**Product**
A six-axis arc welding robot with two turning tables for workpieces, delivered as one unit.

**Who needs it, and why**
- Builders of welding cells add their own guards, control cabinet and welding source.
- One person loads a table while the robot welds at the other.
- They want to bolt the unit down and weld, without aligning tables to robot on site.

**Targets**
- Payload at the tool flange: 6 kg.
- Reach, first axis to wrist centre: at least 1,250 mm.
- Repeatability: ±0.1 mm.
- Each table: 100 kg, fixtures up to 1.2 m long, half a turn within 3 s.
- Welding: 350 A at 60% duty, on either table.
- Mass: at most 800 kg.
- Floor space with empty tables turning: 3.2 × 1.8 m.

**Use**
- Spatter, dust and grease are normal. Leads must not catch on fixtures.
- Arm and tables hold still when power fails. Axis positions survive a switched-off cabinet.
- The cabinet needs a signal that shows which table the arm is at.

**Must fit**
- Tool flange: ISO 9409-1-40-4-M6.
- Supply from the cabinet: 200 V three-phase, 1.5 kVA for the arm.
- Forklift: forks up to 110 × 40 mm, at 650 mm centres.
- Concrete floor, uneven by up to 3 mm either way.

**Making**
- 300 a year, by a machine builder that casts and fabricates.
- Patterns and drilling jigs are fine; steel dies for single parts are not.

# The design

**Where robot and tables stand**

Separate pedestals would be lighter to ship, but every cell builder would then have to line up three units. I put everything on one welded frame and machine its seats after welding and stress relief. The robot stands between two parallel table axes 1,180 mm apart. The second station is the first turned half round, so headstocks, columns and posts are the same parts.

The far end of a 1.2 m fixture, centred along the table, lies about 1,105 mm from the waist axis. A 560 mm lower arm and a 690 mm forearm, with offsets of 130 at the shoulder and 155 at the elbow, reach 130 + 560 + √(690² + 155²) = 1,397 mm. That leaves room to tilt the torch.

The frame's long members are 80 × 120 × 6 tubes. I estimate 1,120 N m of tipping moment in an emergency stop. Shared by two tubes with a section modulus of 68 cm³ each, it gives about 8 MPa, so stiffness matters here and strength does not.

**Getting 350 A to the torch**

A lead outside the forearm bends gently and is easy to change, but it sweeps over clamps and fixtures. I take it through the forearm instead, with the wire feeder in line behind. The heating current is 350 × √0.6 = 271 A, and 64 mm² of copper carries it at 4.2 A/mm². With gas hose and wire liner the lead is about 20 mm thick.

This decides the roll axis. An acetal tube of 48 mm holds a 30 mm way for the lead and a 12 mm way for the wrist wires, so the reducer must be hollow. An ordinary hollow strain wave unit of size 32 is 142 across and would stand 11 mm proud of a 120 mm forearm on each side. The large-bore type is 113 across with a 55.1 mm hollow. Its motor lies beside the axis and drives it by a toothed belt.

The price is paid in the wrist. The lead passes between two legs, and at the end of the bend travel I expect it to bend on under 30 mm. It is a wear part, and its life stays open: before release, either the bend axis's ±135° must be cut back or a lead chosen that is proven on that radius.

The current returns through beam, faceplate, a copper track and a brush on each headstock. Laminate insulates the faceplate from its reducer and the pillow block from its post, so no bearing carries welding current.

**What each axis has to hold**

Low backlash rules out worm gears. I use cycloidal reducers for the three main axes and the tables, and strain wave units for the wrist. Every axis motor has a spring-applied brake.

- **Waist.** Gravity does no work here. A 750 W motor drives through spur gears and a hollow reducer, 160:1 in all, for 265 N m rated and 660 peak. The offset motor leaves the centre free for the motor wires. I estimate 720 N m of tipping in normal motion, against 980 allowed for the bearings. The 1,120 of an emergency stop is above that, and must be checked against the reducer's momentary limit.
- **Shoulder.** Stretched level, about 44 kg beyond the elbow axis gives 44 × 9.81 × 0.56 = 242 N m. The lower arm adds some 40 and the elbow's own moment 133, about 415 in all. The reducer is rated at 412 for a full life of turning, with 1,030 peak. Held level at full stretch, the arm asks slightly more than the rating. That does no harm at rest, but much work out there shortens the reducer's life, which must be worked out for the welding cycle.
- **Elbow.** About 133 N m stretched out, against 167 rated and 412 peak. A parallel link would keep its 3.5 kg motor low and save 19 N m at the shoulder, but it adds joints and limits how far the elbow folds. I put the motor at the elbow.
- **Roll and bend.** Torch plus a further 6 kg at the flange face ask about 15 N m. Roll is rated at 28 and bend at 18. Without the torch, 6 kg centred 100 mm in front of the flange asks about 17 N m of the bend drive at rest, nearly all of its rating.
- **Twist.** 6 kg set 100 mm off the axis asks 5.9 N m, of 7 rated.
- **Tables.** 100 kg hung level with the deep beam's tube asks 100 × 9.81 × 0.253 = 248 N m, and the beam adds about 40. The drive is rated at 390.

The roll axis's bearing has little margin. Torch and full payload, stretched out, tilt it with 93 N m at rest and an estimated 123 in motion, of 129 allowed. With both on, the controller must limit acceleration.

**Castings above, steel below**

At 300 a year, sand patterns pay and permanent dies do not. Base and turret are iron, because no drive has to lift them. Every casting from the lower arm outward is A356. The moulds ask for 1.5° of draft and 3 mm of stock on machined faces.

The lower arm stands on one side only, and windows in it let the harness through. It bows outward to pass the elbow housing. At its narrowest it is a box of about 104 × 60 mm with 12 mm walls. Even the shoulder's full 1,030 N m peak gives only about 16 MPa there, but stress at the windows' edges, with sideways load and fatigue, is still to be worked out.

Frame, columns and beams are sawn S235 tube and bar and laser-cut plate, which need no special tools. One beam hangs 215 mm below its axis for deep work, the other 110 mm. Gears are hardened and ground; pulleys are turned aluminium. Reducers, motors, bearings, belts, torch and feeder are bought, and their suppliers' drawings must be checked before any casting is machined.

**Leads, signals and stops**

Power and signal enter by two plugs at the rear of the base. The motor wires rise through the waist, pass outside the shoulder, follow the lower arm and loop under the elbow. The welding bundle comes from overhead, down a mast on the turret and round a tray. The tray's edge also works a switch that shows the cabinet roughly which way the turret faces; the encoders of waist, shoulder and elbow tell which side the arm is on. A battery board behind the connector plate keeps the arm's six encoders counting. The tables' encoders take their battery supply from the cabinet, and each headstock has a home switch.

Polyurethane buffers back up the software limits of waist and shoulder. After a blow at full speed, buffer and screw are renewed and the casting is inspected. The elbow has no buffer, and beyond about −75° the controller must keep the forearm off the turret.

**Putting it together**

The frame is levelled and anchored first, and again where the cell will stand. Dowels hold robot and tables in line on it; whether the second levelling keeps that line, so that nobody has to align them on site, is to be measured. Turret, waist reducer and base are joined on the bench and set on the pedestal. Lower arm, elbow and forearm follow, then wrist, feeder, mast and harness, and finally the tables. The roll motor comes out backward with its plate and pulley, and a capped window lets a hook hold its belt. Torch lead and elbow loop are inspected together.

**Check against the brief**

- Payload 6 kg, centred at the flange face with the torch on: not yet shown in motion, because the roll bearing's 123 of 129 N m is an estimate; the acceleration limit must be worked out from weighed parts. Held for long at full stretch it is met: the shoulder reducer's 412 N m is no limit at rest, and through 153:1 at 70% efficiency the motor gives 415/(153 × 0.7) = 3.9 N m, of 4.8 rated. The roll bearing has very little margin.
- Reach: met, 1,397 mm against 1,250.
- Repeatability: to be tested.
- Tables: the drives carry 100 kg, with 288 of 390 N m; the fatigue life of the beams' end welds is to be tested. The shallow beam has 1,355 mm clear between its uprights; on the deep one a 1.2 m fixture lies across two shelves 808 mm apart. Half a turn takes 1.8 s at 100°/s plus short ramps, so 3 s is met.
- Welding current: conductors are sized for it; heating of joint, brush and the lead inside the forearm is to be tested.
- Mass: met, at an estimated 695 kg of 800.
- Floor space: met, 2.81 × 1.63 m within 3.2 × 1.8. The headstock motors, which stand past the frame, set the length.
- Spatter, dust and grease: gear rooms are sealed; life in service is to be tested.
- Leads clear of fixtures: met along the forearm; the loops at elbow and mast are to be tested. The elbow loop bends on about 34 mm at +190°, tighter than the 40 I would like, so the loop must be rerouted or the elbow's travel end sooner.
- Holding without power: met, by a brake on every axis. The bend axis has the least to spare, with 0.32 × 80 = 26 N m against 17. Positions: the arm's are kept by its battery; the tables' need one in the cabinet.
- Side signal: met by the encoders of waist, shoulder and elbow, with amplifiers in the cabinet that can monitor them. The switch alone would miss it: it is right from −170° to about +165° at the waist while the arm reaches forward, but not in the last few degrees, where the tray covers it again, nor whenever the arm folds back over the turret to the other table. One plain switch is no safety function either, so these three motors have encoders fit for safety-rated position monitoring. With the waist at w, the shoulder s forward from upright and the elbow e upward from square, the wrist centre stands (130 + 560 sin s + 155 sin(s − e) + 690 cos(s − e)) × sin w to the side, and the sign tells which side in every pose. The cabinet must also stop the arm short of a table that is being loaded. Its limit for the wrist centre must leave 440 mm for the torch, besides the wire and the stopping distance. The elbow needs a limit too, because it can stand on the other side from the wrist. With s and e both at −60° and the waist at 90°, the wrist centre is 335 mm to one side, but the elbow axis is 355 mm to the other and the feeder's rear about 590 mm, over the other table. The elbow axis stands (130 + 560 sin s) × sin w to the side, and its limit must leave 340 mm for the feeder, besides the leads and the stopping distance. Both limits are to be tested in each cell. The guards stay with the cell builder.
- Tool flange: met, with four M6 on a 40 mm circle, a 50 mm pilot, a 25 mm bore and a 6 mm pin hole.
- Supply: 200 V met. The arm's motors total 3,350 W and seldom all pull at once, so the 1.5 kVA average is to be tested.
- Forks: met, 128 × 48 mm openings for 110 × 40 mm forks, at 650 mm centres.
- Uneven floor: met. The screws give 4 mm up and 7 mm down, for 3 mm either way.

design.py (build123d, millimetres) builds the pieces and their assembly, and ends with product, the parts list, where each made piece names the folder of its shop programs. Its other words: bodies: what moves as one, the first standing still; joins: how the copies of a body hold; joints: a tree, each at 0 in the pose drawn; couples: gears, screws, belts and cables; cables: drawn only; order: each copy with the way it comes from, and how far; show: about six seconds of the product at work; stands: false if it is held, hung or bolted down; mounted: what a wall, door or bench holds; yearly: how many are made in a year; spec: the ratings, loads, sizes and flows of such a product; drives: what moves each axis; tools: tool points with their payload; harnesses: wires and cables with their ends, holds and runs, cut to length; tolerances: datums, sizes and fits that matter, by piece. Part 1 of 6:

FILE: design.py
"""Six-axis arc welding robot with a through-arm torch, on a common base with two positioners."""

import math
from bisect import bisect
from functools import cache
from itertools import accumulate, groupby
from typing import NamedTuple

from build123d import *


# ---------------------------------------------------------------- axes

FLOOR_GAP = 15  # under the lowest feet, set by the levelling screws
FOOT_HEIGHT = FLOOR_GAP + 515
SHOULDER_HEIGHT = 430
SHOULDER_OFFSET = 130
LOWER_ARM_LENGTH = 560
ELBOW_OFFSET = 155
FOREARM_LENGTH = 690
WRIST_LENGTH = 160

# Degrees from the reference pose: lower arm upright, forearm level, wrist straight.
POSE = {"waist": 8, "shoulder": -32, "elbow": -7, "roll": 0, "bend": 119, "twist": 0}
# The travel is each axis's own. The controller also keeps the links apart: from about -75 at the elbow, the forearm nears the turret.
TRAVEL = {"waist": (-170, 170), "shoulder": (-90, 155), "elbow": (-170, 190), "roll": (-180, 180), "bend": (-135, 135), "twist": (-360, 360)}

# Each link's frame has x forward, y to the robot's left and z up in the reference pose; the tool's z leaves the flange.
BASE = Pos(0, 0, FOOT_HEIGHT) * Rot(0, 0, 180)
TURRET = BASE * Rot(0, 0, POSE["waist"])
LOWER_ARM = TURRET * Pos(SHOULDER_OFFSET, 0, SHOULDER_HEIGHT) * Rot(0, POSE["shoulder"], 0)
ELBOW = LOWER_ARM * Pos(0, 0, LOWER_ARM_LENGTH) * Rot(0, -POSE["elbow"], 0)
ROLL_AXIS = ELBOW * Pos(0, 0, ELBOW_OFFSET)
FOREARM = ROLL_AXIS * Rot(POSE["roll"], 0, 0)
WRIST = FOREARM * Pos(FOREARM_LENGTH, 0, 0) * Rot(0, POSE["bend"], 0)
FLANGE = WRIST * Rot(POSE["twist"], 0, 0)
TOOL = FLANGE * Pos(WRIST_LENGTH, 0, 0) * Rot(0, 90, 0)

# ---------------------------------------------------------------- shop standards

DRAFT = 1.5
STOCK = 3  # on the machined faces of castings
RISE = 9  # how far above a machined face the cutter clears
LEAD_IN = 0.5
EDGE_BREAK = 0.3  # dressed by hand, on sawn and laser-cut pieces that are too large for the tumbler
PITCH = {3: 0.5, 4: 0.7, 5: 0.8, 6: 1, 8: 1.25, 10: 1.5, 12: 1.75, 16: 2, 20: 1.5}  # M20 is the fine thread
CLEARANCE = {3: 3.4, 4: 4.5, 5: 5.5, 6: 6.6, 8: 9, 10: 11, 12: 13.5, 16: 18}
HEAD = {3: 5.5, 4: 7, 5: 8.5, 6: 10, 8: 13, 10: 16, 12: 18, 16: 24}
HEX_KEY = {3: 2.5, 4: 3, 5: 4, 6: 5, 8: 6, 10: 8, 12: 10, 16: 14}
PILOT_PLAY = 0.04  # comes off the spigot
RUNNING_PLAY = 0.06
PRESS = 0.04
RING_PRESS = 0.01  # in the seats of small ball bearings
CAP_D = 35  # the seat of an end cap 35 x 7
DOWEL, DOWEL_LENGTH = 8, 20  # under the robot, the headstocks and the tail posts, and in the faceplates

# ---------------------------------------------------------------- features

WAYS = {"+X": Vector(1, 0, 0), "-X": Vector(-1, 0, 0), "+Y": Vector(0, 1, 0), "-Y": Vector(0, -1, 0), "+Z": Vector(0, 0, 1), "-Z": Vector(0, 0, -1)}
ORIGIN = (0, 0, 0)
ON_BASE = (Align.CENTER, Align.CENTER, Align.MIN)


def facing(point, way):
    """The plane through a point that looks along an axis."""
    return Plane(point, x_dir=WAYS["+Y" if "X" in way else "+X"], z_dir=WAYS[way])


def seat(point, way, turn=0):
    """The place of a piece whose own z lies along way."""
    return facing(point, way).location * Rot(0, 0, turn)


def ring(centre, way, circle, count, start=None):
    """Points on a bolt circle; they straddle the axes unless a start angle is given."""
    first = 180 / count if start is None else start
    return [(seat(centre, way, first + 360 * k / count) * Pos(circle / 2, 0)).position for k in range(count)]


def grid(centre, way, width, height):
    """The four corners of a rectangle."""
    return [facing(centre, way).from_local_coords((u * width / 2, v * height / 2)) for u in (-1, 1) for v in (-1, 1)]


def shifted(points, way, distance):
    return [Vector(p) + WAYS[way] * distance for p in points]


class Cut(NamedTuple):
    """A machined feature. Its points lie at the mouth, and way looks out of the metal."""

    kind: str  # face, spot, seat, bore, pocket, drill, sink, way (a chamfered hole for cables), ream or tap
    way: str
    points: list
    size: object  # a diameter, or width, height and corner radius
    depth: float = 0
    cored: float = 0  # the diameter that is open before the cut
    note: str = ""


def machine(cuts):
    """Takes machined features out of the part that is being built."""
    cutters = []
    for cut in cuts:
        above = RISE if cut.kind in ("face", "spot") else 0
        if isinstance(cut.size, tuple):
            with BuildSketch(*[facing(p, cut.way).offset(-cut.depth) for p in cut.points]) as floor:
                RectangleRounded(*cut.size)
            cutters += [Solid.extrude(face, WAYS[cut.way] * (cut.depth + above)) for face in floor.sketch.faces()]
            continue
        r = cut.size / 2
        wall = [(r, above), (r, -cut.depth), (0, -cut.depth)]
        if cut.kind in ("seat", "way"):
            wall[:1] = [(r + LEAD_IN, 0), (r, -LEAD_IN)]
        if cut.kind == "tap":
            minor, end = r - PITCH[cut.size] / 2, -cut.depth - 2 * PITCH[cut.size]
            wall[2:] = [(minor, -cut.depth), (minor, end), (0, end - minor * math.tan(math.radians(20)))]
        half = Face(Wire.make_polygon([(x, 0, z) for x, z in [(0, above), *wall]]))
        cutters += [seat(p, cut.way) * Solid.revolve(half, 360, Axis.Z) for p in cut.points]
    if cutters:
        add(cutters, mode=Mode.SUBTRACT)


def zero_notch(point, way, depth, along=0):
    """One of a pair across a joint: the mastering gauge's 6 mm key drops into both at the axis's zero"""
    return Cut("pocket", way, [point], ((14, 6, 2.8), (6, 14, 2.8))[along], depth, note="zero notch")


def rod(point, way, d, length, mode=Mode.ADD):
    with Locations(facing(point, way)):
        Cylinder(d / 2, length, align=ON_BASE, mode=mode)


def boss(point, way, d, length, mode=Mode.ADD):
    """A drafted boss, d across at its tip."""
    with Locations(facing(point, way)):
        Cone(d / 2 + length * math.tan(math.radians(DRAFT)), d / 2, length, align=ON_BASE, mode=mode)


def block(xs, ys, zs, radius=0, mode=Mode.ADD):
    """A box between limits, with rounded edges if a radius is given."""
    box = Solid.make_box(xs[1] - xs[0], ys[1] - ys[0], zs[1] - zs[0], Plane((xs[0], ys[0], zs[0])))
    add(box.fillet(radius, box.edges()) if radius else box, mode=mode)


def outline(corners, plane=Plane.XY):
    """A sketch through corners (u, v) or (u, v, radius)."""
    with BuildSketch(plane) as sketch:
        with BuildLine():
            Polyline(*[c[:2] for c in corners], close=True)
        make_face()
        for corner in corners:
            if len(corner) > 2:
                fillet(sketch.vertices().sort_by_distance((*corner[:2], 0))[0], corner[2])
    return sketch.sketch


def spun(point, way, corners, mode=Mode.ADD):
    """A body of revolution about way, through corners (radius, height) or (radius, height, fillet)."""
    plane = facing(point, way)
    revolve(outline(corners, Plane(point, x_dir=plane.x_dir, z_dir=-plane.y_dir)), Axis(point, WAYS[way]), mode=mode)


def drafted(sketch, way, length, back=0, mode=Mode.ADD):
    """A sketch on the parting, drawn with draft along way and, by back, against it."""
    for direction, amount in ((WAYS[way], length), (-WAYS[way], back)):
        if amount:
            faces = [f if f.normal_at().dot(direction) > 0 else -f for f in sketch.faces()]
            extrude(faces, amount, taper=DRAFT, mode=mode)


def wedge(xs, zs):
    """Trims the part to faces that are drafted both ways from a parting at y = 0."""
    lean = 200 * math.tan(math.radians(DRAFT))
    sections = [Wire.make_polygon([(xs[0] + d, y, zs[0] + d), (xs[1] - d, y, zs[0] + d), (xs[1] - d, y, zs[1] - d), (xs[0] + d, y, zs[1] - d)])
                for y, d in ((-200, lean), (0, 0), (200, lean))]
    add(Solid.make_loft(sections, ruled=True), mode=Mode.INTERSECT)


def gable(point, way, pull):
    """Trims the part to a face that looks along way, drafted both ways from the parting through point."""
    for side in (1, -1):
        split(bisect_by=Plane(point, z_dir=WAYS[way] + WAYS[pull] * side * math.tan(math.radians(DRAFT))), keep=Keep.BOTTOM)


def core_print(point, way, d, length):
    """A round core print on the parting, with a coned end for draft."""
    spun(point, way, [(0, 0), (d / 2, 0), (d / 2, length), (0, length + d / 30)])


class Turned(NamedTuple):
    """A round piece along z from 0: steps of (diameter, length) outside and inside."""

    outside: list
    inside: list = []
    edge: float = LEAD_IN

    @property
    def length(self):
        return sum(length for _, length in self.outside)

    def contour(self, steps, out):
        """Corners (radius, z) of one side, each outer edge chamfered; out is 1 outside and -1 in the bore."""
        corners, z = [], 0
        for k, (d, length) in enumerate(steps):
            r, broken = d / 2, d / 2 - out * self.edge
            corners += [(broken, z), (r, z + self.edge)] if k == 0 or out * (d - steps[k - 1][0]) > 0 else [(r, z)]
            z += length
            corners += [(r, z - self.edge), (broken, z)] if k == len(steps) - 1 or out * (d - steps[k + 1][0]) > 0 else [(r, z)]
        return corners


def turn(piece):
    bore = piece.contour(piece.inside, -1) or [(0, 0), (0, piece.length)]
    spun(ORIGIN, "+Z", piece.contour(piece.outside, 1) + bore[::-1])


class Teeth(NamedTuple):
    """Involute teeth of 20 degrees between two heights, one of them on +x."""

    module: float
    count: int
    start: float
    end: float
    backlash: float = 0.06

    @property
    def tip(self):
        return self.module * (self.count + 2)


def hob(teeth):
    pitch_r = teeth.module * teeth.count / 2
    base_r, root_r, out_r = pitch_r * math.cos(math.radians(20)), pitch_r - 1.25 * teeth.module, pitch_r + 1.1 * teeth.module

    def involute(r):
        pressure = math.acos(min(base_r / r, 1))
        return math.tan(pressure) - pressure

    def flank(r, side):
        angle = math.pi / 2 / teeth.count + teeth.backlash / 2 / pitch_r + involute(r) - involute(pitch_r)
        return r * math.cos(angle), side * r * math.sin(angle)

    with BuildSketch(Plane.XY.offset(teeth.start - 0.01)) as gap:
        with BuildLine():
            for side in (1, -1):
                ThreePointArc(flank(max(base_r, root_r), side), flank(pitch_r, side), flank(out_r, side))
                if base_r > root_r:
                    Line(flank(root_r, side), flank(base_r, side))
            Line(flank(root_r, 1), flank(root_r, -1))
            Polyline(flank(out_r, 1), (out_r + 1, 0), flank(out_r, -1))
        make_face()
    with PolarLocations(0, teeth.count, 180 / teeth.count):
        add(Solid.extrude(gap.sketch.face(), (0, 0, teeth.end - teeth.start + 0.02)), mode=Mode.SUBTRACT)


BELT_PITCH, BELT_WIDTH, PITCH_LINE = 5, 9, 0.57  # HTD 5M; the pitch line lies outside the pulley
GROOVE_DEPTH, GROOVE_ROOT, GROOVE_TIP, GROOVE_FLARE = 2.2, 1.6, 0.5, 6


class Grooves(NamedTuple):
    """The grooves of a toothed pulley between two heights, one of them on +x."""

    count: int
    start: float
    end: float

    @property
    def outside(self):
        return round(self.count * BELT_PITCH / math.pi - 2 * PITCH_LINE, 2)

    def flank(self, offset=0):
        """One side of a groove, offset into the air: root, both ends of the straight flank, and middle and end of the tip radius."""
        rim, out = self.outside / 2, Vector(1, 0).rotate(Axis.Z, GROOVE_FLARE)
        centre, side = Vector(rim - GROOVE_DEPTH + GROOVE_ROOT, 0), out.rotate(Axis.Z, 90)
        beside = centre + side * (GROOVE_ROOT + GROOVE_TIP)
        tip = beside + out * (math.sqrt((rim - GROOVE_TIP) ** 2 - beside.dot(side) ** 2) - beside.dot(out))
        return [centre - (GROOVE_ROOT - offset, 0), centre + side * (GROOVE_ROOT - offset),
                *[tip + way.normalized() * (GROOVE_TIP + offset) for way in (-side, tip.normalized() - side, tip)]]


def groove(grooves):
    left = grooves.flank()
    right = [Vector(p.X, -p.Y) for p in left]
    with BuildSketch(Plane.XY.offset(grooves.start)) as gap:
        with BuildLine():
            ThreePointArc(left[1], left[0], right[1])
            for side in (left, right):
                Line(side[1], side[2])
                ThreePointArc(*side[2:])
            Polyline(left[4], left[4] + (1, 0), right[4] + (1, 0), right[4])
        make_face()
    with PolarLocations(0, grooves.count):
        add(Solid.extrude(gap.sketch.face(), (0, 0, grooves.end - grooves.start + 1)), mode=Mode.SUBTRACT)


class Flange(NamedTuple):
    """A leg bent up square from an edge; the sheet lies left of start to end. Its corners run along the edge and up from the bend."""

    start: tuple
    end: tuple
    corners: list

    def root(self):
        """The plane on the underside at the edge: x along it, y into the sheet."""
        return Plane(self.start, x_dir=Vector(self.end) - Vector(self.start), z_dir=(0, 0, 1))


class Sheet(NamedTuple):
    """A laser-cut piece on z = 0."""

    thickness: float
    shape: object  # a diameter, corners, or a function that gives the sketch
    holes: list = []  # x, y and a diameter, or x, y, width, height and corner radius
    drilled: list = []
    flanges: list = []
    radius: float = 0

    def blank(self):
        with BuildSketch() as sketch:
            if isinstance(self.shape, int):
                Circle(self.shape / 2)
            else:
                add(self.shape() if callable(self.shape) else outline(self.shape))
            for x, y, *size in self.holes:
                with Locations((x, y)):
                    RectangleRounded(*size, mode=Mode.SUBTRACT) if size[1:] else Circle(size[0] / 2, mode=Mode.SUBTRACT)
        return sketch.sketch


def oblong(width, height, radius=3):
    return [(u * width / 2, v * height / 2, radius) for u, v in ((-1, -1), (1, -1), (1, 1), (-1, 1))]


def pierced(points, *size):
    return [(p.X, p.Y, *size) for p in points]


def sheet_piece(sheet):
    t, r = sheet.thickness, sheet.radius
    with BuildPart() as piece:
        extrude(sheet.blank(), t, dir=WAYS["+Z"])
        for flange in sheet.flanges:
            root, length = flange.root(), math.dist(flange.start, flange.end)
            upright = Plane(root.origin, x_dir=root.x_dir, z_dir=-root.y_dir)
            revolve(outline([(0, 0), (length, 0), (length, t), (0, t)], upright), Axis(root.origin + (0, 0, t + r), -root.x_dir), 90)
            extrude(outline([(u, v + t + r, *rest) for u, v, *rest in flange.corners], upright.offset(r)), t, dir=upright.z_dir)
        machine(sheet.drilled)
    return piece.part


def dressed_sheet(sheet):
    """A piece with its cut edges broken on both sides; the break runs on round a bend and along its leg."""
    roots = [(Vector(flange.start) + Vector(flange.end)) / 2 + (0, 0, z) for flange in sheet.flanges for z in (0, sheet.thickness)]
    with BuildPart() as piece:
        add(sheet_piece(sheet._replace(drilled=[])))
        flat = piece.edges().filter_by(Plane.XY).filter_by_position(Axis.Z, -0.1, sheet.thickness + 0.1)
        chamfer([edge for edge in flat if edge.center() not in roots], EDGE_BREAK)
        machine(sheet.drilled)
    return piece.part


class Bar(NamedTuple):
    """A sawn length of rectangular tube or bar, about the origin along x."""

    width: float
    height: float
    wall: float
    length: float
    bevel: float = 0  # degrees by which the end at +x leans back


def bar_piece(bar, cuts=()):
    with BuildPart() as piece:
        with BuildSketch(Plane.YZ):
            if bar.wall:
                RectangleRounded(bar.width, bar.height, 2 * bar.wall)
                RectangleRounded(bar.width - 2 * bar.wall, bar.height - 2 * bar.wall, bar.wall, mode=Mode.SUBTRACT)
            else:
                Rectangle(bar.width, bar.height)
        if bar.bevel:
            extrude(amount=bar.length, both=True)
            split(bisect_by=Plane.YZ.offset(-bar.length / 2))
            split(bisect_by=Plane((bar.length / 2, 0, 0), z_dir=WAYS["+X"].rotate(Axis.Y, -bar.bevel)), keep=Keep.BOTTOM)
        else:
            extrude(amount=bar.length / 2, both=True)
        machine(cuts)
    return piece.part


def dressed_bar(bar, cuts=()):
    """A tube or bar whose sawn ends stay open, with their edges broken."""
    with BuildPart() as piece:
        add(bar_piece(bar))
        first, *_, last = piece.edges().group_by(Axis.X)
        chamfer(first + last, EDGE_BREAK)
        machine(cuts)
    return piece.part


# ---------------------------------------------------------------- sculpted bodies

SPANS = 16  # of the spline round half a section


def cross_section(x, y0, y1, z0, z1, fullness, slope):
    """The outline across X at x, widest at z = 0. Fullness 2 is an ellipse and 6 nearly square; both halves lean in by slope."""
    y, half, edges = (y0 + y1) / 2, (y1 - y0) / 2, []
    for high in (z1, z0):
        lean = min(slope * abs(high), 0.6 * half)
        turns = [k * math.pi / 400 for k in range(401)]
        rise = [math.sin(t) ** (2 / fullness) if 0 < k < 400 else 0 for k, t in enumerate(turns)]
        reach = [math.copysign(abs(math.cos(t)) ** (2 / fullness), math.cos(t)) for t in turns]
        fine = [(y + (half - lean * r) * w, high * r) for w, r in zip(reach, rise)]
        run = [0, *accumulate(math.dist(a, b) for a, b in zip(fine, fine[1:]))]
        points = [Vector(x, *fine[0])]
        for k in range(1, SPANS):
            along = run[-1] * k / SPANS
            i = bisect(run, along) - 1
            share = (along - run[i]) / (run[i + 1] - run[i])
            points.append(Vector(x, *fine[i]) * (1 - share) + Vector(x, *fine[i + 1]) * share)
        ways = [Vector(0, -lean, way * high).normalized() * (run[-1] / SPANS) for way in (1, -1)]
        edges.append(Edge.make_spline([*points, Vector(x, *fine[-1])], ways, parameters=list(range(SPANS + 1)), scale=False))
    return Wire(edges)


def rounded_end(row, depth, how):
    """Rows that close an end over depth: a "barrel" about y, or "flat" with an edge of that radius."""
    x, y0, y1, z0, z1, fullness = row
    rows = []
    for f in (0.12, 0.2, 0.3, 0.4, 0.5, 0.6, 0.7, 0.8, 0.87, 0.93, 0.97, 0.99, 1):
        high, edge = (f, 0) if how == "barrel" else (1, abs(depth) * (1 - f))
        rows.append((x + depth * (1 - math.sqrt(1 - f * f)), y0 + edge, y1 - edge, z0 * high + edge, z1 * high - edge, fullness))
    return rows


def even_rows(rows, count):
    """Rows at even steps, on curves that pass through the given ones and never overshoot them."""
    steps = [math.hypot(b[0] - a[0], max(abs(v - u) for u, v in zip(a[1:5], b[1:5]))) for a, b in zip(rows, rows[1:])]
    rates = [[(v - u) / h for u, v in zip(a, b)] for a, b, h in zip(rows, rows[1:], steps)]
    slopes = [rates[0], *([2 * p * q / (p + q) if p * q > 0 else 0 for p, q in zip(a, b)] for a, b in zip(rates, rates[1:])), rates[-1]]
    out = []
    for i in range(count):
        s, k = i * sum(steps) / (count - 1), 0
        while k < len(steps) - 1 and s > steps[k]:
            s, k = s - steps[k], k + 1
        t, h = s / steps[k], steps[k]
        weights = ((1 + 2 * t) * (1 - t) ** 2, t * t * (3 - 2 * t), t * (1 - t) ** 2 * h, t * t * (t - 1) * h)
        out.append([sum(w * v for w, v in zip(weights, column)) for column in zip(rows[k], rows[k + 1], slopes[k], slopes[k + 1])])
    return out


def sculpt(rows, start=None, end=None, at=Plane.XY, count=24):
    """Lofts a smooth solid along X through rows (x, y0, y1, z0, z1, fullness), drafted from z = 0. start, end: (depth, how)."""
    first = rounded_end(rows[0], start[0], start[1]) if start else [rows[0]]
    last = rounded_end(rows[-1], -end[0], end[1])[::-1] if end else [rows[-1]]
    rows = even_rows([*first, *rows[1:-1], *last], count)
    near = [(rows[max(k - 1, 0)], rows[min(k + 1, count - 1)]) for k in range(count)]
    steep = [min(math.hypot(1, max(abs(b[1] - a[1]), abs(b[2] - a[2])) / (b[0] - a[0])), 4) for a, b in near]
    add(Solid.make_loft([at * cross_section(*row, math.tan(math.radians(DRAFT)) * s) for row, s in zip(rows, steep)]))


def casting(skin, core, cuts):
    """A casting as it is fitted: its skin, less its core, machined."""
    with BuildPart() as piece:
        add(skin)
        if core:
            add(core, mode=Mode.SUBTRACT)
        for _, side in groupby(cuts, lambda cut: cut.way):
            machine(side)
    return piece.part


# ---------------------------------------------------------------- sizes of the drives, recalled from catalogues


class Motor(NamedTuple):
    """An AC servo: flange face at z = 0, shaft along +z."""

    side: float
    flange: float
    pilot: float
    circle: float
    screw: int
    shaft: float
    shaft_length: float
    key: float  # its width; 0 for a flat
    rotor: float
    stator_length: float
    brake_length: float
    encoder_length: float

    @property
    def length(self):
        return self.stator_length + self.brake_length + self.encoder_length

    def holes(self, centre, way):
        return ring(centre, way, self.circle, 4)


MOTOR_1500 = Motor(100, 10, 95, 115, 6, 24, 45, 8, 56, 125, 45, 36)
MOTOR_750 = Motor(80, 8, 70, 90, 6, 16, 35, 5, 46, 84, 36, 30)
MOTOR_1000 = MOTOR_750._replace(stator_length=109)
MOTOR_150 = Motor(40, 5.5, 30, 46, 4, 8, 25, 0, 22, 64, 28, 20)
MOTOR_100 = MOTOR_150._replace(stator_length=52)
MOTOR_SPIGOT = 2.5
SHAFT_FLAT = 3.5  # from the axis of an 8 mm shaft


class Reducer(NamedTuple):
    """A reducer with its output bearing: the hub's face at z = 0, the case behind it."""

    hub: float
    nose: float
    flange: float
    back: float
    flange_from: float
    flange_to: float
    length: float
    flange_screws: tuple  # thread, circle, count
    hub_screws: tuple
    shaft: float
    bearings: tuple  # their middles along z

    def flange_holes(self, centre, way):
        return ring(centre, way, *self.flange_screws[1:])

    def hub_holes(self, centre, way):
        return ring(centre, way, *self.hub_screws[1:])


WAIST_REDUCER = Reducer(130, 150, 181, 150, 20, 40, 55, (8, 166, 8), (8, 110, 8), 56, (18, 42))
WAIST_BORE = 35  # the centre hole of the sealed RV-27C, through its input
SHOULDER_REDUCER = Reducer(140, 160, 190, 160, 20, 42, 70, (8, 175, 16), (12, 96, 6), 40, (18, 56))
ELBOW_REDUCER = Reducer(105, 124, 145, 124, 20, 40, 62, (6, 135, 16), (10, 70, 6), 30, (17, 49))
STATION_REDUCER = Reducer(118, 136, 159, 136, 20, 42, 66, (6, 147, 16), (10, 76, 8), 30, (17, 52))
# Harmonic Drive FBS-32-2UH, the large-bore type of size 32. The ordinary hollow type (SHF, SHG) is 142 across and is no substitute for it.
ROLL_REDUCER = Reducer(86, 94, 113, 94, 18, 30, 42.5, (4, 102, 12), (4, 77, 12), 65, (24,))
ROLL_BORE, ROLL_OVERALL = 55.1, 62.5  # its hollow, and its length with the input
BEND_REDUCER = Reducer(44, 63, 79, 56, 19, 27, 35, (4, 71, 6), (4, 27, 6), 12, (15,))
TWIST_REDUCER = Reducer(48, 56, 74, 54, 12, 20, 28, (4, 64, 4), (3, 38, 4, 22.5), 22, (16,))
RECESS = 3  # how deep a hub sits in its link

# ---------------------------------------------------------------- base

FOOT_SIDE, FOOT_THICKNESS, FOOT_BOLTS = 310, 22, 260
DRUM_RADIUS = 148
BASE_TOP, BASE_NECK, BASE_CEILING = 125, 137, 128
BASE_WALL = 9
WAIST_FACE = 146
BOX_REAR, BOX_HALF = -213, 95
PANEL = Vector(BOX_REAR, 0, 68)
PANEL_SCREWS = (152, 84)
BASE_BAR = Vector(-36, 0, 24)  # the harness is tied to it
WAIST_STOP = Vector(-176, 0, 136)
BUFFERS, BUFFER_SEAT, BUFFER_LENGTH = {"waist": 40, "shoulder": 63}, 20, 36  # each shrouds the head of its screw
BUFFER_BORE, BUFFER_CORE = 16.5, 28  # the shoulder's is bonded on a steel core, against which its screw is tightened
BASE_DOWELS = [Vector(98, 138), Vector(-98, -138)]
FOOT_HOLES = grid((0, 0, FOOT_THICKNESS - 2), "+Z", FOOT_BOLTS, FOOT_BOLTS)
WAIST_HUB_HOLES = WAIST_REDUCER.hub_holes((0, 0, BASE_CEILING + 2), "-Z")
BASE_PINS = [(138, 100, FOOT_THICKNESS), (138, -100, FOOT_THICKNESS)]
BASE_TOOLING = [(0, 36, WAIST_FACE + RECESS + STOCK), (0, -36, WAIST_FACE + RECESS + STOCK)]
BASE_JIG = [Cut("drill", "+Z", BASE_PINS, 8, 26, note="clamping holes"), Cut("drill", "+Z", BASE_TOOLING, 6, 26, note="tooling holes")]
BASE_CUTS = [
    Cut("face", "-Z", [(-33, 0, 0)], (400, 330, 1), note="foot"),
    Cut("spot", "-Z", WAIST_HUB_HOLES, 16, note="seats of the hub screws"),
    Cut("drill", "-Z", grid(ORIGIN, "-Z", FOOT_BOLTS, FOOT_BOLTS), CLEARANCE[16], FOOT_THICKNESS + 1, note="foot bolts"),
    Cut("ream", "-Z", BASE_DOWELS, DOWEL, FOOT_THICKNESS + 1, note="dowels"),
    Cut("face", "+Z", [(0, 0, WAIST_FACE + RECESS)], 160, note="waist boss"),
    Cut("seat", "+Z", [(0, 0, WAIST_FACE + RECESS)], WAIST_REDUCER.hub, RECESS, 48, "reducer pilot"),
    Cut("spot", "+Z", FOOT_HOLES, 36, note="foot bolts"),
    Cut("spot", "+Z", [WAIST_STOP], BUFFERS["waist"] + 2, note="buffer"),
    zero_notch((0, -143, BASE_TOP + 2), "+Z", 6, 1),
    Cut("drill", "+Z", WAIST_REDUCER.hub_holes((0, 0, WAIST_FACE), "+Z"), CLEARANCE[8], 20, note="hub screws"),
    Cut("tap", "+Z", [WAIST_STOP], 16, 29, note="buffer"),
    Cut("face", "-X", [PANEL], (210, 160, 1), note="connector face"),
    Cut("pocket", "-X", [PANEL], (150, 68, 11), 14, note="connector window"),
    Cut("tap", "-X", grid(PANEL, "-X", *PANEL_SCREWS), 5, 16, note="connector plate"),
]


@cache
def base_skin():
    parting = Plane.XY.offset(-STOCK)
    with BuildPart() as skin:
        drafted(outline([(BOX_REAR - 5, -BOX_HALF, 6), (-60, -BOX_HALF), (-60, BOX_HALF), (BOX_REAR - 5, BOX_HALF, 6)], parting), "+Z", BASE_TOP + STOCK)
        with BuildSketch(parting) as foot:
            RectangleRounded(FOOT_SIDE, FOOT_SIDE, 25)
        drafted(foot.sketch, "+Z", FOOT_THICKNESS + STOCK)
        top = WAIST_FACE + RECESS + STOCK
        spun(ORIGIN, "+Z", [(0, 10), (DRUM_RADIUS, 10), (DRUM_RADIUS - 3, BASE_TOP - 2, 6), (134, BASE_TOP + 1, 3), (133, BASE_NECK, 4),
                            (76, BASE_NECK, 5), (75, top), (0, top)])
        boss(WAIST_STOP - (0, 0, 14), "+Z", BUFFERS["waist"] - 2, 14 + STOCK)
    return skin.part


@cache
def base_core():
    roof, inside = BASE_TOP - BASE_WALL, BOX_HALF - BASE_WALL
    with BuildPart() as core:
        spun(ORIGIN, "+Z", [(0, -35), (DRUM_RADIUS - BASE_WALL - 2, -35), (DRUM_RADIUS - BASE_WALL, -STOCK), (DRUM_RADIUS - BASE_WALL - 3, roof - 4, 10),
                            (120, BASE_CEILING, 10), (26, BASE_CEILING), (24, 185), (0, 185)])
        room = outline([(BOX_REAR + 10, -inside, 8), (-60, -inside), (-60, inside), (BOX_REAR + 10, inside, 8)], Plane.XY.offset(-STOCK))
        drafted(room, "+Z", roof + STOCK, 30)
        boss(WAIST_STOP, "-Z", 34, 25, Mode.SUBTRACT)
        rod(BASE_BAR - (0, DRUM_RADIUS, 0), "+Y", 14, 2 * DRUM_RADIUS, Mode.SUBTRACT)
    return core.part


def make_base():
    return casting(base_skin(), base_core(), BASE_JIG + BASE_CUTS)


# ---------------------------------------------------------------- turret

WAIST_GEAR_TEETH, WAIST_PINION_TEETH = Teeth(1.5, 96, 0, 12), Teeth(1.5, 22, 0, 15)
WAIST_CENTRES = WAIST_GEAR_TEETH.module * (WAIST_GEAR_TEETH.count + WAIST_PINION_TEETH.count) / 2
SKIRT, DECK, BROW, CROWN = 142, 232, 298, 549
TURRET_WALL = 8
NECK_ROOM = (DECK + 14, 322)  # floor and roof of the cored neck
WAIST_SEAT = Vector(0, 0, WAIST_FACE + WAIST_REDUCER.flange_to)
WAIST_ROOF = Vector(0, 0, 225)
WAIST_MOTOR = Vector(0, WAIST_CENTRES, 239)
WAIST_TUBE_D, WAIST_TUBE_BORE, WAIST_TUBE_COLLAR = 32, 25, 38  # the tube passes the reducer's centre hole and carries a V-ring V-32A
SHOULDER = Vector(SHOULDER_OFFSET, 0, SHOULDER_HEIGHT)
SHOULDER_BARREL = 205
SHOULDER_FACE = -104  # y of the reducer's hub
SHOULDER_SEAT = SHOULDER + (0, SHOULDER_FACE + SHOULDER_REDUCER.flange_to, 0)
SHOULDER_MOTOR = SHOULDER + (0, 12, 0)
SHOULDER_STOP = SHOULDER + Vector(0, -105, 134).rotate(Axis.Y, 180 + sum(TRAVEL["shoulder"]) / 2)  # one buffer for both ends of the travel
SHOULDER_STOP_BOSS = 60
STOP_LUG = [(142, 25), (160, 10), (176, 10)]  # x and half width
STOP_LUG_TOP = 190
MAST_FACE = 152
MAST_HOLES = [(100, MAST_FACE, 282), (100, MAST_FACE, 252), (100, MAST_FACE, 222), (62, MAST_FACE, 214)]
TRAY_LUG = Vector(-164, 0, 194)
TURRET_NIPPLES = {"+Z": Vector(-60, 0, DECK + 2), "+Y": SHOULDER_MOTOR + (0, 0, 66)}
WAIST_VENT = Vector(5, -60, DECK + 1)  # opened while grease is pumped in
DECK_CLIP = Vector(-84, -48, DECK + 1)
LIFTING_BOSS = Vector(SHOULDER_OFFSET, -20, CROWN)
TURRET_CUTS = [
    Cut("spot", "-Z", [WAIST_SEAT], 200, cored=140, note="waist reducer face"),
    Cut("seat", "-Z", [WAIST_SEAT], WAIST_REDUCER.back, 33, 140, "waist reducer pilot and gear room"),
    Cut("spot", "-Z", [WAIST_ROOF], WAIST_TUBE_COLLAR + 2, note="cable tube collar"),
    Cut("seat", "-Z", [WAIST_ROOF], WAIST_TUBE_D, 22, note="cable tube"),
    Cut("tap", "-Z", WAIST_REDUCER.flange_holes(WAIST_SEAT, "-Z"), 8, 18, note="waist reducer"),
    zero_notch((0, TURRET_WALL / 2 - DRUM_RADIUS, SKIRT), "-Z", 6, 1),
    Cut("face", "+Z", [LIFTING_BOSS], (60, 80, 1), note="lifting boss"),
    Cut("tap", "+Z", [LIFTING_BOSS], 12, 22, note="lifting eye"),
    Cut("spot", "+Z", [WAIST_MOTOR + (0, 5, 0)], (104, 96, 11), note="waist motor pad"),
    Cut("seat", "+Z", [WAIST_MOTOR], MOTOR_750.pilot, 4, note="waist motor pilot"),
    Cut("bore", "+Z", [WAIST_MOTOR - (0, 0, 4)], 40, 41, note="pinion room"),
    Cut("tap", "+Z", MOTOR_750.holes(WAIST_MOTOR, "+Z"), 6, 10, note="waist motor"),
    Cut("spot", "+Z", [TURRET_NIPPLES["+Z"], WAIST_VENT, DECK_CLIP], 24, note="grease nipple, vent and cable clip"),
    Cut("tap", "+Z", [TURRET_NIPPLES["+Z"], WAIST_VENT, DECK_CLIP], 6, 14, note="grease nipple, vent and cable clip"),
    Cut("spot", "+Z", [TRAY_LUG - (2, 0, 0)], (34, 40, 8.5), note="tray lug"),
    Cut("tap", "+Z", [TRAY_LUG], 8, 22, note="cable tray"),
    Cut("bore", "-Y", [SHOULDER_STOP - (0, 22, 0)], BUFFERS["shoulder"] + 3, 22, note="buffer"),
    Cut("spot", "-Y", [SHOULDER_SEAT], SHOULDER_BARREL + 1, cored=150, note="shoulder reducer face"),
    Cut("seat", "-Y", [SHOULDER_SEAT], SHOULDER_REDUCER.back, 30, 150, "shoulder reducer pilot"),
    Cut("tap", "-Y", SHOULDER_REDUCER.flange_holes(SHOULDER_SEAT, "-Y"), 8, 16, note="shoulder reducer"),
    Cut("tap", "-Y", [SHOULDER_STOP], 16, 34, note="buffer"),
    zero_notch(SHOULDER_SEAT + (0, 0, SHOULDER_BARREL / 2), "-Y", 4, 1),
    Cut("spot", "+Y", [SHOULDER_MOTOR], 156, cored=86, note="shoulder motor face"),
    Cut("seat", "+Y", [SHOULDER_MOTOR], MOTOR_1500.pilot, 4, 86, "shoulder motor pilot"),
    Cut("tap", "+Y", [*MOTOR_1500.holes(SHOULDER_MOTOR, "+Y"), TURRET_NIPPLES["+Y"]], 6, 19, note="shoulder motor and grease nipple"),
    Cut("face", "+Y", [(82, MAST_FACE, 250)], (90, 120, 1), note="mast pad"),
    Cut("tap", "+Y", MAST_HOLES, 8, 18, note="mast plate"),
]


@cache
def turret_skin():
    barrel, seat_y = SHOULDER_BARREL / 2, SHOULDER_SEAT.Y - STOCK
    with BuildPart() as brow:  # the front of the drum rises to carry the shoulder
        spun(ORIGIN, "+Z", [(0, 200), (DRUM_RADIUS - 1, 200), (DRUM_RADIUS - 1, BROW + 4, 10), (0, BROW + 4)])
        wedge((80, 170), (190, BROW + 3))
    with BuildPart() as skin:
        spun(ORIGIN, "+Z", [(0, SKIRT - 3), (DRUM_RADIUS, SKIRT - 3), (DRUM_RADIUS, DECK + 5, 14), (0, DECK + 5)])
        wedge((-170, 170), (SKIRT - 2, DECK + 4))
        add(brow.part)
        neck = [(32, 225), (140, 225), (146, 280), (184, 304), (222, 390), (130, 430), (32, 420)]
        drafted(outline(neck, Plane.XZ), "+Y", 11, 56)
        spun(SHOULDER, "+Y", [(0, seat_y), (barrel - 2, seat_y), (barrel, 0), (barrel - 1, 24, 5), (90, 24, 3), (86, 15), (0, 15)])
        drafted(outline([(104, 510), (158, 510), (156, 552, 6), (106, 552, 6)], Plane.XZ), "+Y", 10, 50)  # lifting boss
        drafted(outline([(130, 279), (194, 279, 4), (194, 301, 4), (130, 301)], Plane.XZ), "+Y", 45, 45)  # transport lug
        drafted(outline([(-48, 215), (48, 215), (48, WAIST_MOTOR.Z + 6, 6), (-48, WAIST_MOTOR.Z + 6, 6)], Plane.XZ), "+Y", 136, 30)  # waist motor pad
        mast_pad = [(44, 198, 7), (118, 198, 7), (118, BROW + 2, 7), (82, BROW + 2, 7), (82, 230), (44, 230, 7)]
        drafted(outline(mast_pad, Plane.XZ), "+Y", MAST_FACE + STOCK)
        for side in (1, -1):  # the stop lug flares into the drum
            lean = math.tan(math.radians(DRAFT))
            add(Solid.make_loft([Wire.make_polygon([(x, 0, SKIRT + 1), (x - w * lean, side * w, SKIRT + 1 + w * lean), (x - w * lean, side * w, STOP_LUG_TOP - w * lean), (x, 0, STOP_LUG_TOP)])
                                 for x, w in STOP_LUG], ruled=True))
        drafted(outline([(-176, 178, 3), (-140, 174), (-140, TRAY_LUG.Z + 2), (-176, TRAY_LUG.Z + 2)], Plane.XZ), "+Y", 12, 12)
        with BuildSketch(Plane.XZ) as stop_block, Locations((SHOULDER_STOP.X, SHOULDER_STOP.Z)):
            Circle(SHOULDER_STOP_BOSS / 2)
        for section in (stop_block.sketch, outline([(70, 284), (95, 284), (95, 312), (70, 312)], Plane.XZ)):  # a web ties the buffer's boss to the brow
            drafted(section, "+Y", 9, STOCK - SHOULDER_STOP.Y)
    return skin.part


@cache
def turret_core():
    inside, under = DRUM_RADIUS - TURRET_WALL, DECK - TURRET_WALL
    with BuildPart() as brow:
        spun(ORIGIN, "+Z", [(98, 210), (inside - 1, 210), (inside - 1, BROW - 8, 6), (98, BROW - 6)])
        block((90, 150), (-95, 95), (200, 300), mode=Mode.INTERSECT)
    with BuildPart() as core:
        rim = WAIST_SEAT.Z - STOCK
        spun(ORIGIN, "+Z", [(0, 105), (inside, 112), (inside, under, 6), (97, under + 1, 6), (96, rim), (72, rim), (72, under - 1), (0, under - 1)])
        with BuildSketch(Plane.XY.offset(WAIST_SEAT.Z + 4)) as motor_boss:
            with Locations((0, WAIST_CENTRES)):
                Circle(54)
            Circle(80, mode=Mode.SUBTRACT)
        extrude(motor_boss.sketch, 50, mode=Mode.SUBTRACT)
        add(brow.part)
        block((42, 136), (-47, 3), NECK_ROOM, 6)
        spun(SHOULDER, "+Y", [(0, -95), (75, -95), (77, SHOULDER_SEAT.Y - STOCK), (77, -4, 5), (45, -4), (44, 15), (42.5, 45), (0, 45)])
    return core.part


def make_turret():
    return casting(turret_skin(), turret_core(), TURRET_CUTS)


# ---------------------------------------------------------------- lower arm

ALONG_ARM = Plane(ORIGIN, x_dir=(0, 0, 1), z_dir=(-1, 0, 0))
ELBOW_FACE = -78  # y of the reducer's hub
SHOULDER_HUB, ELBOW_HUB = 98, 78
ARM_WALL = 12
# Height, outer and inner y, and half width of the arm; it bows outward to pass the elbow housing
ARM_ROWS = [(-SHOULDER_HUB, -160, -107, SHOULDER_HUB), (14, -162, -107, 96), (70, -174, -108, 80), (130, -194, -113, 64), (200, -204, -124, 57),
            (300, -202, -130, 53), (430, -188, -128, 52), (495, -176, -123, 64), (548, -170, -119, 77), (LOWER_ARM_LENGTH + ELBOW_HUB, -169, -119, ELBOW_HUB)]
ARM_ENDS = {  # reducer, its face, seat of the screws, seat of the cover, diameter of the cup
    "shoulder": (SHOULDER_REDUCER, Vector(0, SHOULDER_FACE, 0), Vector(0, -124, 0), Vector(0, -156, 0), 124),
    "elbow": (ELBOW_REDUCER, Vector(0, ELBOW_FACE, LOWER_ARM_LENGTH), Vector(0, -98, LOWER_ARM_LENGTH), Vector(0, -164, LOWER_ARM_LENGTH), 94),
}
COVER_RIM = 12
HARD_WASHERS = {12: (26, 13, 5), 10: (22, 10.5, 4)}  # they spread the hub screws' preload to about 140 MPa
ARM_WINDOWS = [(-4, -215, 225, 90, 38), (-12, -150, 292, 84, 36), (15, -145, 180, 30, 16), (22, -150, 335, 30, 16), (-15, -150, 412, 32, 30)]  # x, y, z, length, width
ARM_CLIP = Vector(2, -126, 376)
ARM_NIPPLES = [floor + (0, -2, 0) for _, _, floor, _, _ in ARM_ENDS.values()]
ARM_TOOLING = [(x, -206, z) for x, _, z, *_ in ARM_WINDOWS[2:]]
LOWER_ARM_JIG = [Cut("tap", "-Y", ARM_NIPPLES, 6, 10, note="grease nipples"), Cut("drill", "-Y", ARM_NIPPLES, 5, 36, note="grease outlets"),
                 Cut("drill", "-Y", ARM_TOOLING, 7, 45, note="tooling holes")]
LOWER_ARM_CUTS = [
    *[cut for reducer, face, floor, _, _ in ARM_ENDS.values() for cut in (
        Cut("spot", "+Y", [face + (0, RECESS, 0)], reducer.hub + 24, note="hub"),
        Cut("seat", "+Y", [face + (0, RECESS, 0)], reducer.hub, RECESS, note="reducer pilot"),
        zero_notch(face + (0, RECESS, (reducer.hub / 2 + 10) * (-1 if face.Z else 1)), "+Y", 4, 1),
        Cut("drill", "+Y", reducer.hub_holes(face, "+Y"), CLEARANCE[reducer.hub_screws[0]], face.Y - floor.Y + STOCK, note="hub screws"))],
    *[cut for reducer, _, floor, lid, cup in ARM_ENDS.values() for cut in (
        Cut("bore", "-Y", [lid - (0, 24, 0)], cup + 2 * COVER_RIM + 1, 24, cup - 4, "cover recess"),
        Cut("spot", "-Y", reducer.hub_holes(floor, "-Y"), HARD_WASHERS[reducer.hub_screws[0]][0] + 1, note="seats of the hub screws"),
        Cut("tap", "-Y", ring(lid, "-Y", cup + COVER_RIM, 4), 4, 8, note="cover"))],
    Cut("spot", "+Y", [ARM_CLIP], 24, note="cable clip"),
    Cut("tap", "+Y", [ARM_CLIP], 6, 11, note="cable clip"),
]


@cache
def lower_arm_skin():
    hubs = []
    for reducer, face, _, lid, _ in ARM_ENDS.values():
        r, top, root = reducer.hub / 2 + 9, RECESS + STOCK + 1, lid.Y - face.Y + 24
        with BuildPart() as hub:
            spun(face, "+Y", [(0, root), (r + 4, root), (r, top + 1), (0, top + 1)])
            gable(face + (0, top, 0), "+Y", "+X")
        hubs.append(hub.part)
    with BuildPart() as skin:
        sculpt([(s, y0, y1, -w, w, 4.5) for s, y0, y1, w in ARM_ROWS], (SHOULDER_HUB, "barrel"), (ELBOW_HUB, "barrel"), ALONG_ARM, 44)
        add(hubs)
        spun(ARM_CLIP, "+Y", [(0, -12), (13, -12), (10, 1.5), (0, 2)])
    return skin.part


@cache
def lower_arm_core():
    with BuildPart() as core:
        rows = [(88, -180, -109, 74), *ARM_ROWS[3:7], (485, -178, -124, 61)]
        sculpt([(s, y0 + ARM_WALL, y1 - ARM_WALL, ARM_WALL - w, w - ARM_WALL, 4) for s, y0, y1, w in rows], at=ALONG_ARM, count=16)
        for x, y, z, length, width in ARM_WINDOWS:
            outward = "-Y" if y < -200 else "+Y"
            with BuildSketch(facing((x, -162, z), outward)) as window:
                SlotOverall(length, width, rotation=90)
            extrude(window.sketch, 62)
        for _, _, floor, lid, cup in ARM_ENDS.values():
            depth = floor.Y - lid.Y + 45
            spun(floor, "-Y", [(0, 2), (cup / 2, 2, 3), (cup / 2, depth), (0, depth + 4)])
    return core.part


def make_lower_arm():
    return casting(lower_arm_skin(), lower_arm_core(), LOWER_ARM_JIG + LOWER_ARM_CUTS)


# ---------------------------------------------------------------- elbow housing and roll gear case

ROLL_WHEEL_GROOVES, ROLL_PULLEY_GROOVES = Grooves(48, 2, 14), Grooves(26, 3, 14.5)
ROLL_CENTRES = 85.7  # of a belt 360 long
ROLL_MOTOR_ANGLE = -23
ROLL_LOBE = Vector(0, ROLL_CENTRES, 0).rotate(Axis.X, ROLL_MOTOR_ANGLE)
ELBOW_BARREL, ELBOW_CUP, ELBOW_RIM = 160, 138, 58
HUB_RADIUS, LOBE_RADIUS = 74, 42
HUB_REAR, HUB_SEAM, HUB_FRONT = 72, 108, 164
ROLL_FACE = 142  # x of the reducer's hub
ROLL_TUBE_D, ROLL_ROOM = 48, 112
ROLL_PLATE_D, ROLL_PLATE_THICKNESS, ROLL_PLATE_SCREWS, ROLL_CUP = 65, 5, 54, 76  # the motor comes out backward with its plate and pulley
ELBOW_SEAT = Vector(0, ELBOW_FACE + ELBOW_REDUCER.flange_to, 0)
ELBOW_MOTOR = Vector(0, 14, 0)
HUB = Vector(HUB_SEAM, 0, ELBOW_OFFSET)
ROLL_PLATE_SEAT = HUB + ROLL_LOBE - (8, 0, 0)
ROLL_MOTOR = ROLL_PLATE_SEAT - (ROLL_PLATE_THICKNESS, 0, 0)
TUBE_SEAT, TUBE_COLLAR, TUBE_SCREWS = HUB - (8, 0, 0), 68, 58
CASE_HOLES = [Vector(0, 65, 0).rotate(Axis.X, ROLL_MOTOR_ANGLE + a) for a in (45, 99, 153, 207, 261, 315)]
CASE_DOWELS = [Vector(0, 65, 0).rotate(Axis.X, ROLL_MOTOR_ANGLE + a) for a in (72, 234)]
FEEDER_PAD = Vector(-48, 0, 101)
FEEDER_PAD_HOLES = grid(FEEDER_PAD, "+Z", 32, 36)
ELBOW_NIPPLE = ELBOW_MOTOR + (0, 0, -51)
ELBOW_EYE = Vector(-88, 0, -66)  # the harness passes this lug along y
EYE_BORE = 38
NECK_CLIP = Vector(-50, 28.5, 82)
EYE_BOLT = Vector(90, 0, ELBOW_OFFSET + HUB_RADIUS - 2)
ELBOW_HOUSING_JIG = [Cut("drill", "+Y", [(112, 17, 48), (-54, 17, -75)], 7, 35, note="tooling holes")]

ELBOW_HOUSING_CUTS = [
    Cut("spot", "-Y", [ELBOW_SEAT], ELBOW_BARREL + 2, cored=112, note="reducer face"),
    Cut("seat", "-Y", [ELBOW_SEAT], ELBOW_REDUCER.back, 24, 112, "reducer pilot"),
    Cut("bore", "-Y", [ELBOW_EYE - (0, 11, 0)], EYE_BORE, 22, 33, "harness grommet"),
    Cut("tap", "-Y", ELBOW_REDUCER.flange_holes(ELBOW_SEAT, "-Y"), 6, 13, note="reducer"),
    zero_notch(ELBOW_SEAT - (0, 0, ELBOW_BARREL / 2), "-Y", 4, 1),
    Cut("spot", "+Y", [ELBOW_MOTOR], 124, note="motor face"),
    Cut("seat", "+Y", [ELBOW_MOTOR], MOTOR_750.pilot, 4, note="motor pilot"),
    Cut("bore", "+Y", [ELBOW_MOTOR - (0, 4, 0)], 40, 15, note="motor shaft"),
    Cut("tap", "+Y", [*MOTOR_750.holes(ELBOW_MOTOR, "+Y"), ELBOW_NIPPLE], 6, 20, note="motor and grease nipple"),
    Cut("spot", "+Y", [NECK_CLIP], 24, note="cable clip"),
    Cut("tap", "+Y", [NECK_CLIP], 6, 9, note="cable clip"),
    Cut("spot", "+X", [HUB + (0, 23, 0)], (210, 162, 11), note="gear case face"),
    Cut("bore", "+X", [HUB], TUBE_COLLAR + 1, HUB.X - TUBE_SEAT.X, note="cable tube collar"),
    Cut("seat", "+X", [TUBE_SEAT], ROLL_TUBE_D, 33, note="cable tube"),
    Cut("bore", "+X", [HUB + ROLL_LOBE], 46, 9, note="way for the motor's pulley"),
    Cut("tap", "+X", [HUB + p for p in CASE_HOLES], 5, 13, note="gear case"),
    Cut("tap", "+X", [*ring(HUB + ROLL_LOBE, "+X", ROLL_PLATE_SCREWS, 4, 0), *ring(TUBE_SEAT, "+X", TUBE_SCREWS, 3, 90)], 4, 10, note="roll motor plate and cable tube"),
    Cut("ream", "+X", [HUB + p for p in CASE_DOWELS], 5, 8, note="dowels"),
    Cut("bore", "-X", [ROLL_PLATE_SEAT - (34, 0, 0)], ROLL_PLATE_D + 2, 34, note="roll motor cup"),
    Cut("face", "+Z", [EYE_BOLT], (44, 50, 1), note="eye bolt seat"),
    Cut("face", "+Z", [FEEDER_PAD], (76, 70, 1), note="feeder pad"),
    Cut("tap", "+Z", [EYE_BOLT], 8, 16, note="eye bolt"),
    Cut("tap", "+Z", FEEDER_PAD_HOLES, 6, 15, note="feeder bracket"),
]


@cache
def elbow_housing_skin():
    barrel, cup, seat_y, floor = ELBOW_BARREL / 2, ELBOW_CUP / 2, ELBOW_SEAT.Y - STOCK, ELBOW_MOTOR.Y + STOCK
    rear, low = HUB_REAR - HUB_SEAM - 2, ROLL_MOTOR.Z - LOBE_RADIUS
    with BuildPart() as hub:
        spun(HUB, "+X", [(0, rear), (HUB_RADIUS, rear, 8), (HUB_RADIUS, 8), (0, 8)])
        spun(HUB + ROLL_LOBE, "+X", [(0, rear), (ROLL_CUP / 2, rear), (ROLL_CUP / 2, -12), (LOBE_RADIUS, -8), (LOBE_RADIUS, 8), (0, 8)])
        gusset = [(60, low + 1), (HUB_SEAM - 15, low + 1), (HUB_SEAM - 10, low - 3), (120, low - 3), (120, 160), (60, 160)]
        drafted(outline(gusset, Plane.XZ), "+Y", ROLL_LOBE.Y)
        wedge((HUB_REAR - 1, HUB_SEAM + 5), (60, 240))
    with BuildPart() as skin:
        neck = [(-76, 0), (76, 0), (HUB_SEAM - 4, 72), (HUB_SEAM - 4, 125), (HUB_REAR + 4, 125), (50, 86, 20), (-12, 86), (-20, FEEDER_PAD.Z + STOCK), (-76, FEEDER_PAD.Z + STOCK)]
        drafted(outline(neck, Plane.XZ), "+Y", 30, 30)
        drafted(outline([(40, 0), (66, -42), (152, 58, 8), (152, 72, 4), (40, 72)], Plane.XZ), "+Y", 16, 16)  # web under the gear case
        spun(ORIGIN, "+Y", [(0, seat_y), (barrel - 1.2, seat_y), (barrel, 0), (barrel - 1.6, ELBOW_RIM, 3), (0, ELBOW_RIM)])
        spun(ELBOW_EYE, "+Y", [(0, -10), (28, -10), (29, 0), (28, 10), (0, 10)])
        drafted(outline([(-74, -10), (-106, -48), (-76, -88), (-30, -68)], Plane.XZ), "+Y", 8, 8)
        add(hub.part)
        spun(ORIGIN, "+Y", [(0, floor), (cup - 2, floor, 4), (cup, ELBOW_RIM + 1), (0, ELBOW_RIM + 1)], Mode.SUBTRACT)
        spun(ELBOW_EYE, "+Y", [(0, -11), (17, -11), (16.5, 0), (17, 11), (0, 11)], Mode.SUBTRACT)
        spun(ORIGIN, "+Y", [(0, -3), (58, -3, 4), (59.5, seat_y - 1), (0, seat_y - 1)], Mode.SUBTRACT)
    return skin.part


def make_elbow_housing():
    return casting(elbow_housing_skin(), None, ELBOW_HOUSING_JIG + ELBOW_HOUSING_CUTS)


SEAM = Vector(HUB_SEAM, 0, 0)
ROLL_ROOM_DEPTH = 24
CASE_SCREW_SEAT = HUB_SEAM + 30
CASE_DOWEL_HOLE = 5.02  # a slip fit on the dowels, which are pressed into the elbow housing
LOBE_FRONT = 152
LOBE_WALL = LOBE_FRONT - HUB_SEAM - ROLL_ROOM_DEPTH
BELT_WINDOW = Vector(LOBE_FRONT, 92, 0).rotate(Axis.X, ROLL_MOTOR_ANGLE)  # through it the belt is hooked over the motor's pulley and inspected
GEAR_CASE_CUTS = [
    Cut("face", "-X", [SEAM + (0, 23, 0)], (210, 164, 1), note="seam"),
    Cut("bore", "-X", [SEAM], ROLL_ROOM, ROLL_ROOM_DEPTH, 56, "room of the large pulley"),
    Cut("bore", "-X", [SEAM + (ROLL_ROOM_DEPTH, 0, 0)], ROLL_REDUCER.shaft + 3, 17, 56, "reducer input"),
    Cut("bore", "-X", [SEAM + ROLL_LOBE * 0.6], 66, ROLL_ROOM_DEPTH, note="way of the belt"),
    Cut("bore", "-X", [SEAM + ROLL_LOBE], 70, ROLL_ROOM_DEPTH, note="room of the small pulley"),
    Cut("bore", "-X", [BELT_WINDOW - (LOBE_WALL, 0, 0)], CAP_D, LOBE_WALL + 1, note="belt window"),
    Cut("ream", "-X", [SEAM + p for p in CASE_DOWELS], CASE_DOWEL_HOLE, 9, note="dowels"),
    Cut("face", "+X", [(HUB_FRONT, 0, 0)], 160, note="front"),
    Cut("bore", "+X", [(HUB_FRONT, 0, 0)], ROLL_REDUCER.flange + 3, HUB_FRONT - ROLL_FACE - RECESS, 56, "reducer cup"),
    Cut("seat", "+X", [(ROLL_FACE + RECESS, 0, 0)], ROLL_REDUCER.hub, RECESS, 56, "reducer pilot"),
    Cut("sink", "+X", [p + (HUB_FRONT, 0, 0) for p in CASE_HOLES], 10, HUB_FRONT - CASE_SCREW_SEAT, note="case screws"),
    Cut("drill", "+X", [p + (CASE_SCREW_SEAT, 0, 0) for p in CASE_HOLES], CLEARANCE[5], 31, note="case screws"),
    Cut("drill", "+X", ROLL_REDUCER.hub_holes((ROLL_FACE, 0, 0), "+X"), CLEARANCE[4], 11, note="hub screws"),
    zero_notch((HUB_FRONT, 0, -65), "+X", 4, 1)._replace(size=(6, 22, 2.8)),
]


@cache
def roll_gear_case_skin():
    rear, front = HUB_SEAM - STOCK, HUB_FRONT + STOCK
    with BuildPart() as skin:
        spun(ORIGIN, "+X", [(0, rear), (HUB_RADIUS - 0.4, rear), (HUB_RADIUS - 1.8, front), (0, front)])
        spun(ROLL_LOBE, "+X", [(0, rear), (LOBE_RADIUS, rear), (LOBE_RADIUS - 2, LOBE_FRONT, 20), (0, LOBE_FRONT)])
    return skin.part


@cache
def roll_gear_case_core():
    rear, front = HUB_SEAM - STOCK, HUB_FRONT + STOCK
    room, cup = HUB_SEAM + ROLL_ROOM_DEPTH - STOCK, ROLL_FACE + RECESS + STOCK
    with BuildPart() as core:
        spun(ORIGIN, "+X", [(0, rear - 25), (51, rear - 25), (53, rear), (53, room, 4), (30, room), (30, cup), (54, cup, 4), (54, front), (52, front + 20), (0, front + 20)])
    return core.part


def make_roll_gear_case():
    return casting(roll_gear_case_skin(), roll_gear_case_core(), GEAR_CASE_CUTS)


# ---------------------------------------------------------------- forearm and belt covers

FOREARM_ROOT = Vector(ROLL_FACE + ROLL_REDUCER.flange_to, 0, 0)
CHEEK_INSIDE, CHEEK_OUTSIDE, CHEEK_END = 56, 68, 50  # half widths across the fork, and its length past the bend axis
FORK_ROOT = 524
FOREARM_ROWS = [(FOREARM_ROOT.X - 5, 60, -60, 60, 2), (198, 60, -60, 60, 2), (240, 52, -51, 51, 2.1), (326, 51, -50, 49, 2.3), (353, 66, -58, 48, 4.5),
                (383, 72, -66, 47, 11), (520, 72, -63, 45, 11), (670, 72, -51, 49, 11), (FOREARM_LENGTH + CHEEK_END, 72, -CHEEK_END, CHEEK_END, 11)]  # x, half width, z0, z1, fullness
FOREARM_ROOM = [(190, 40, -40, 40, 2), (240, 43, -42, 42, 2.1), (326, 42, -41, 40, 2.3), (356, 48, -47, 39, 3.3), (386, 50, -55, 38, 5), (FORK_ROOT - 8, 50, -53, 36, 5)]
BELT_SLOPE = 4  # the belts fall toward the motors, which lie under the torch cable
BELT_LINE = Pos(FOREARM_LENGTH, 0, 0) * Rot(0, -BELT_SLOPE, 0)
BELT_DRIVES = {"+Y": 265, "-Y": 205}  # centre distances of the bend and twist belts
MOTOR_PLATE, MOTOR_PLATE_SCREWS, MOTOR_PLATE_SEAT = (76, 44, 4), (62, 30), 60
COVER_LENGTH, COVER_FRONT, COVER_REAR, COVER_DEPTH, COVER_WALL = 280, 44, 41, 25, 4
COVER_SCREWS = [(-along, side * (38.5 - along / 100)) for along in (55, 120, 185, 250) for side in (1, -1)]
BEND_FACE = 27  # y of the reducer's hub
BEND_SEAT = Vector(FOREARM_LENGTH, BEND_FACE + BEND_REDUCER.flange_from, 0)
PIVOT_SEAT, PIVOT_CIRCLE, PIVOT_PILOT = Vector(FOREARM_LENGTH, -63, 0), 48, 38
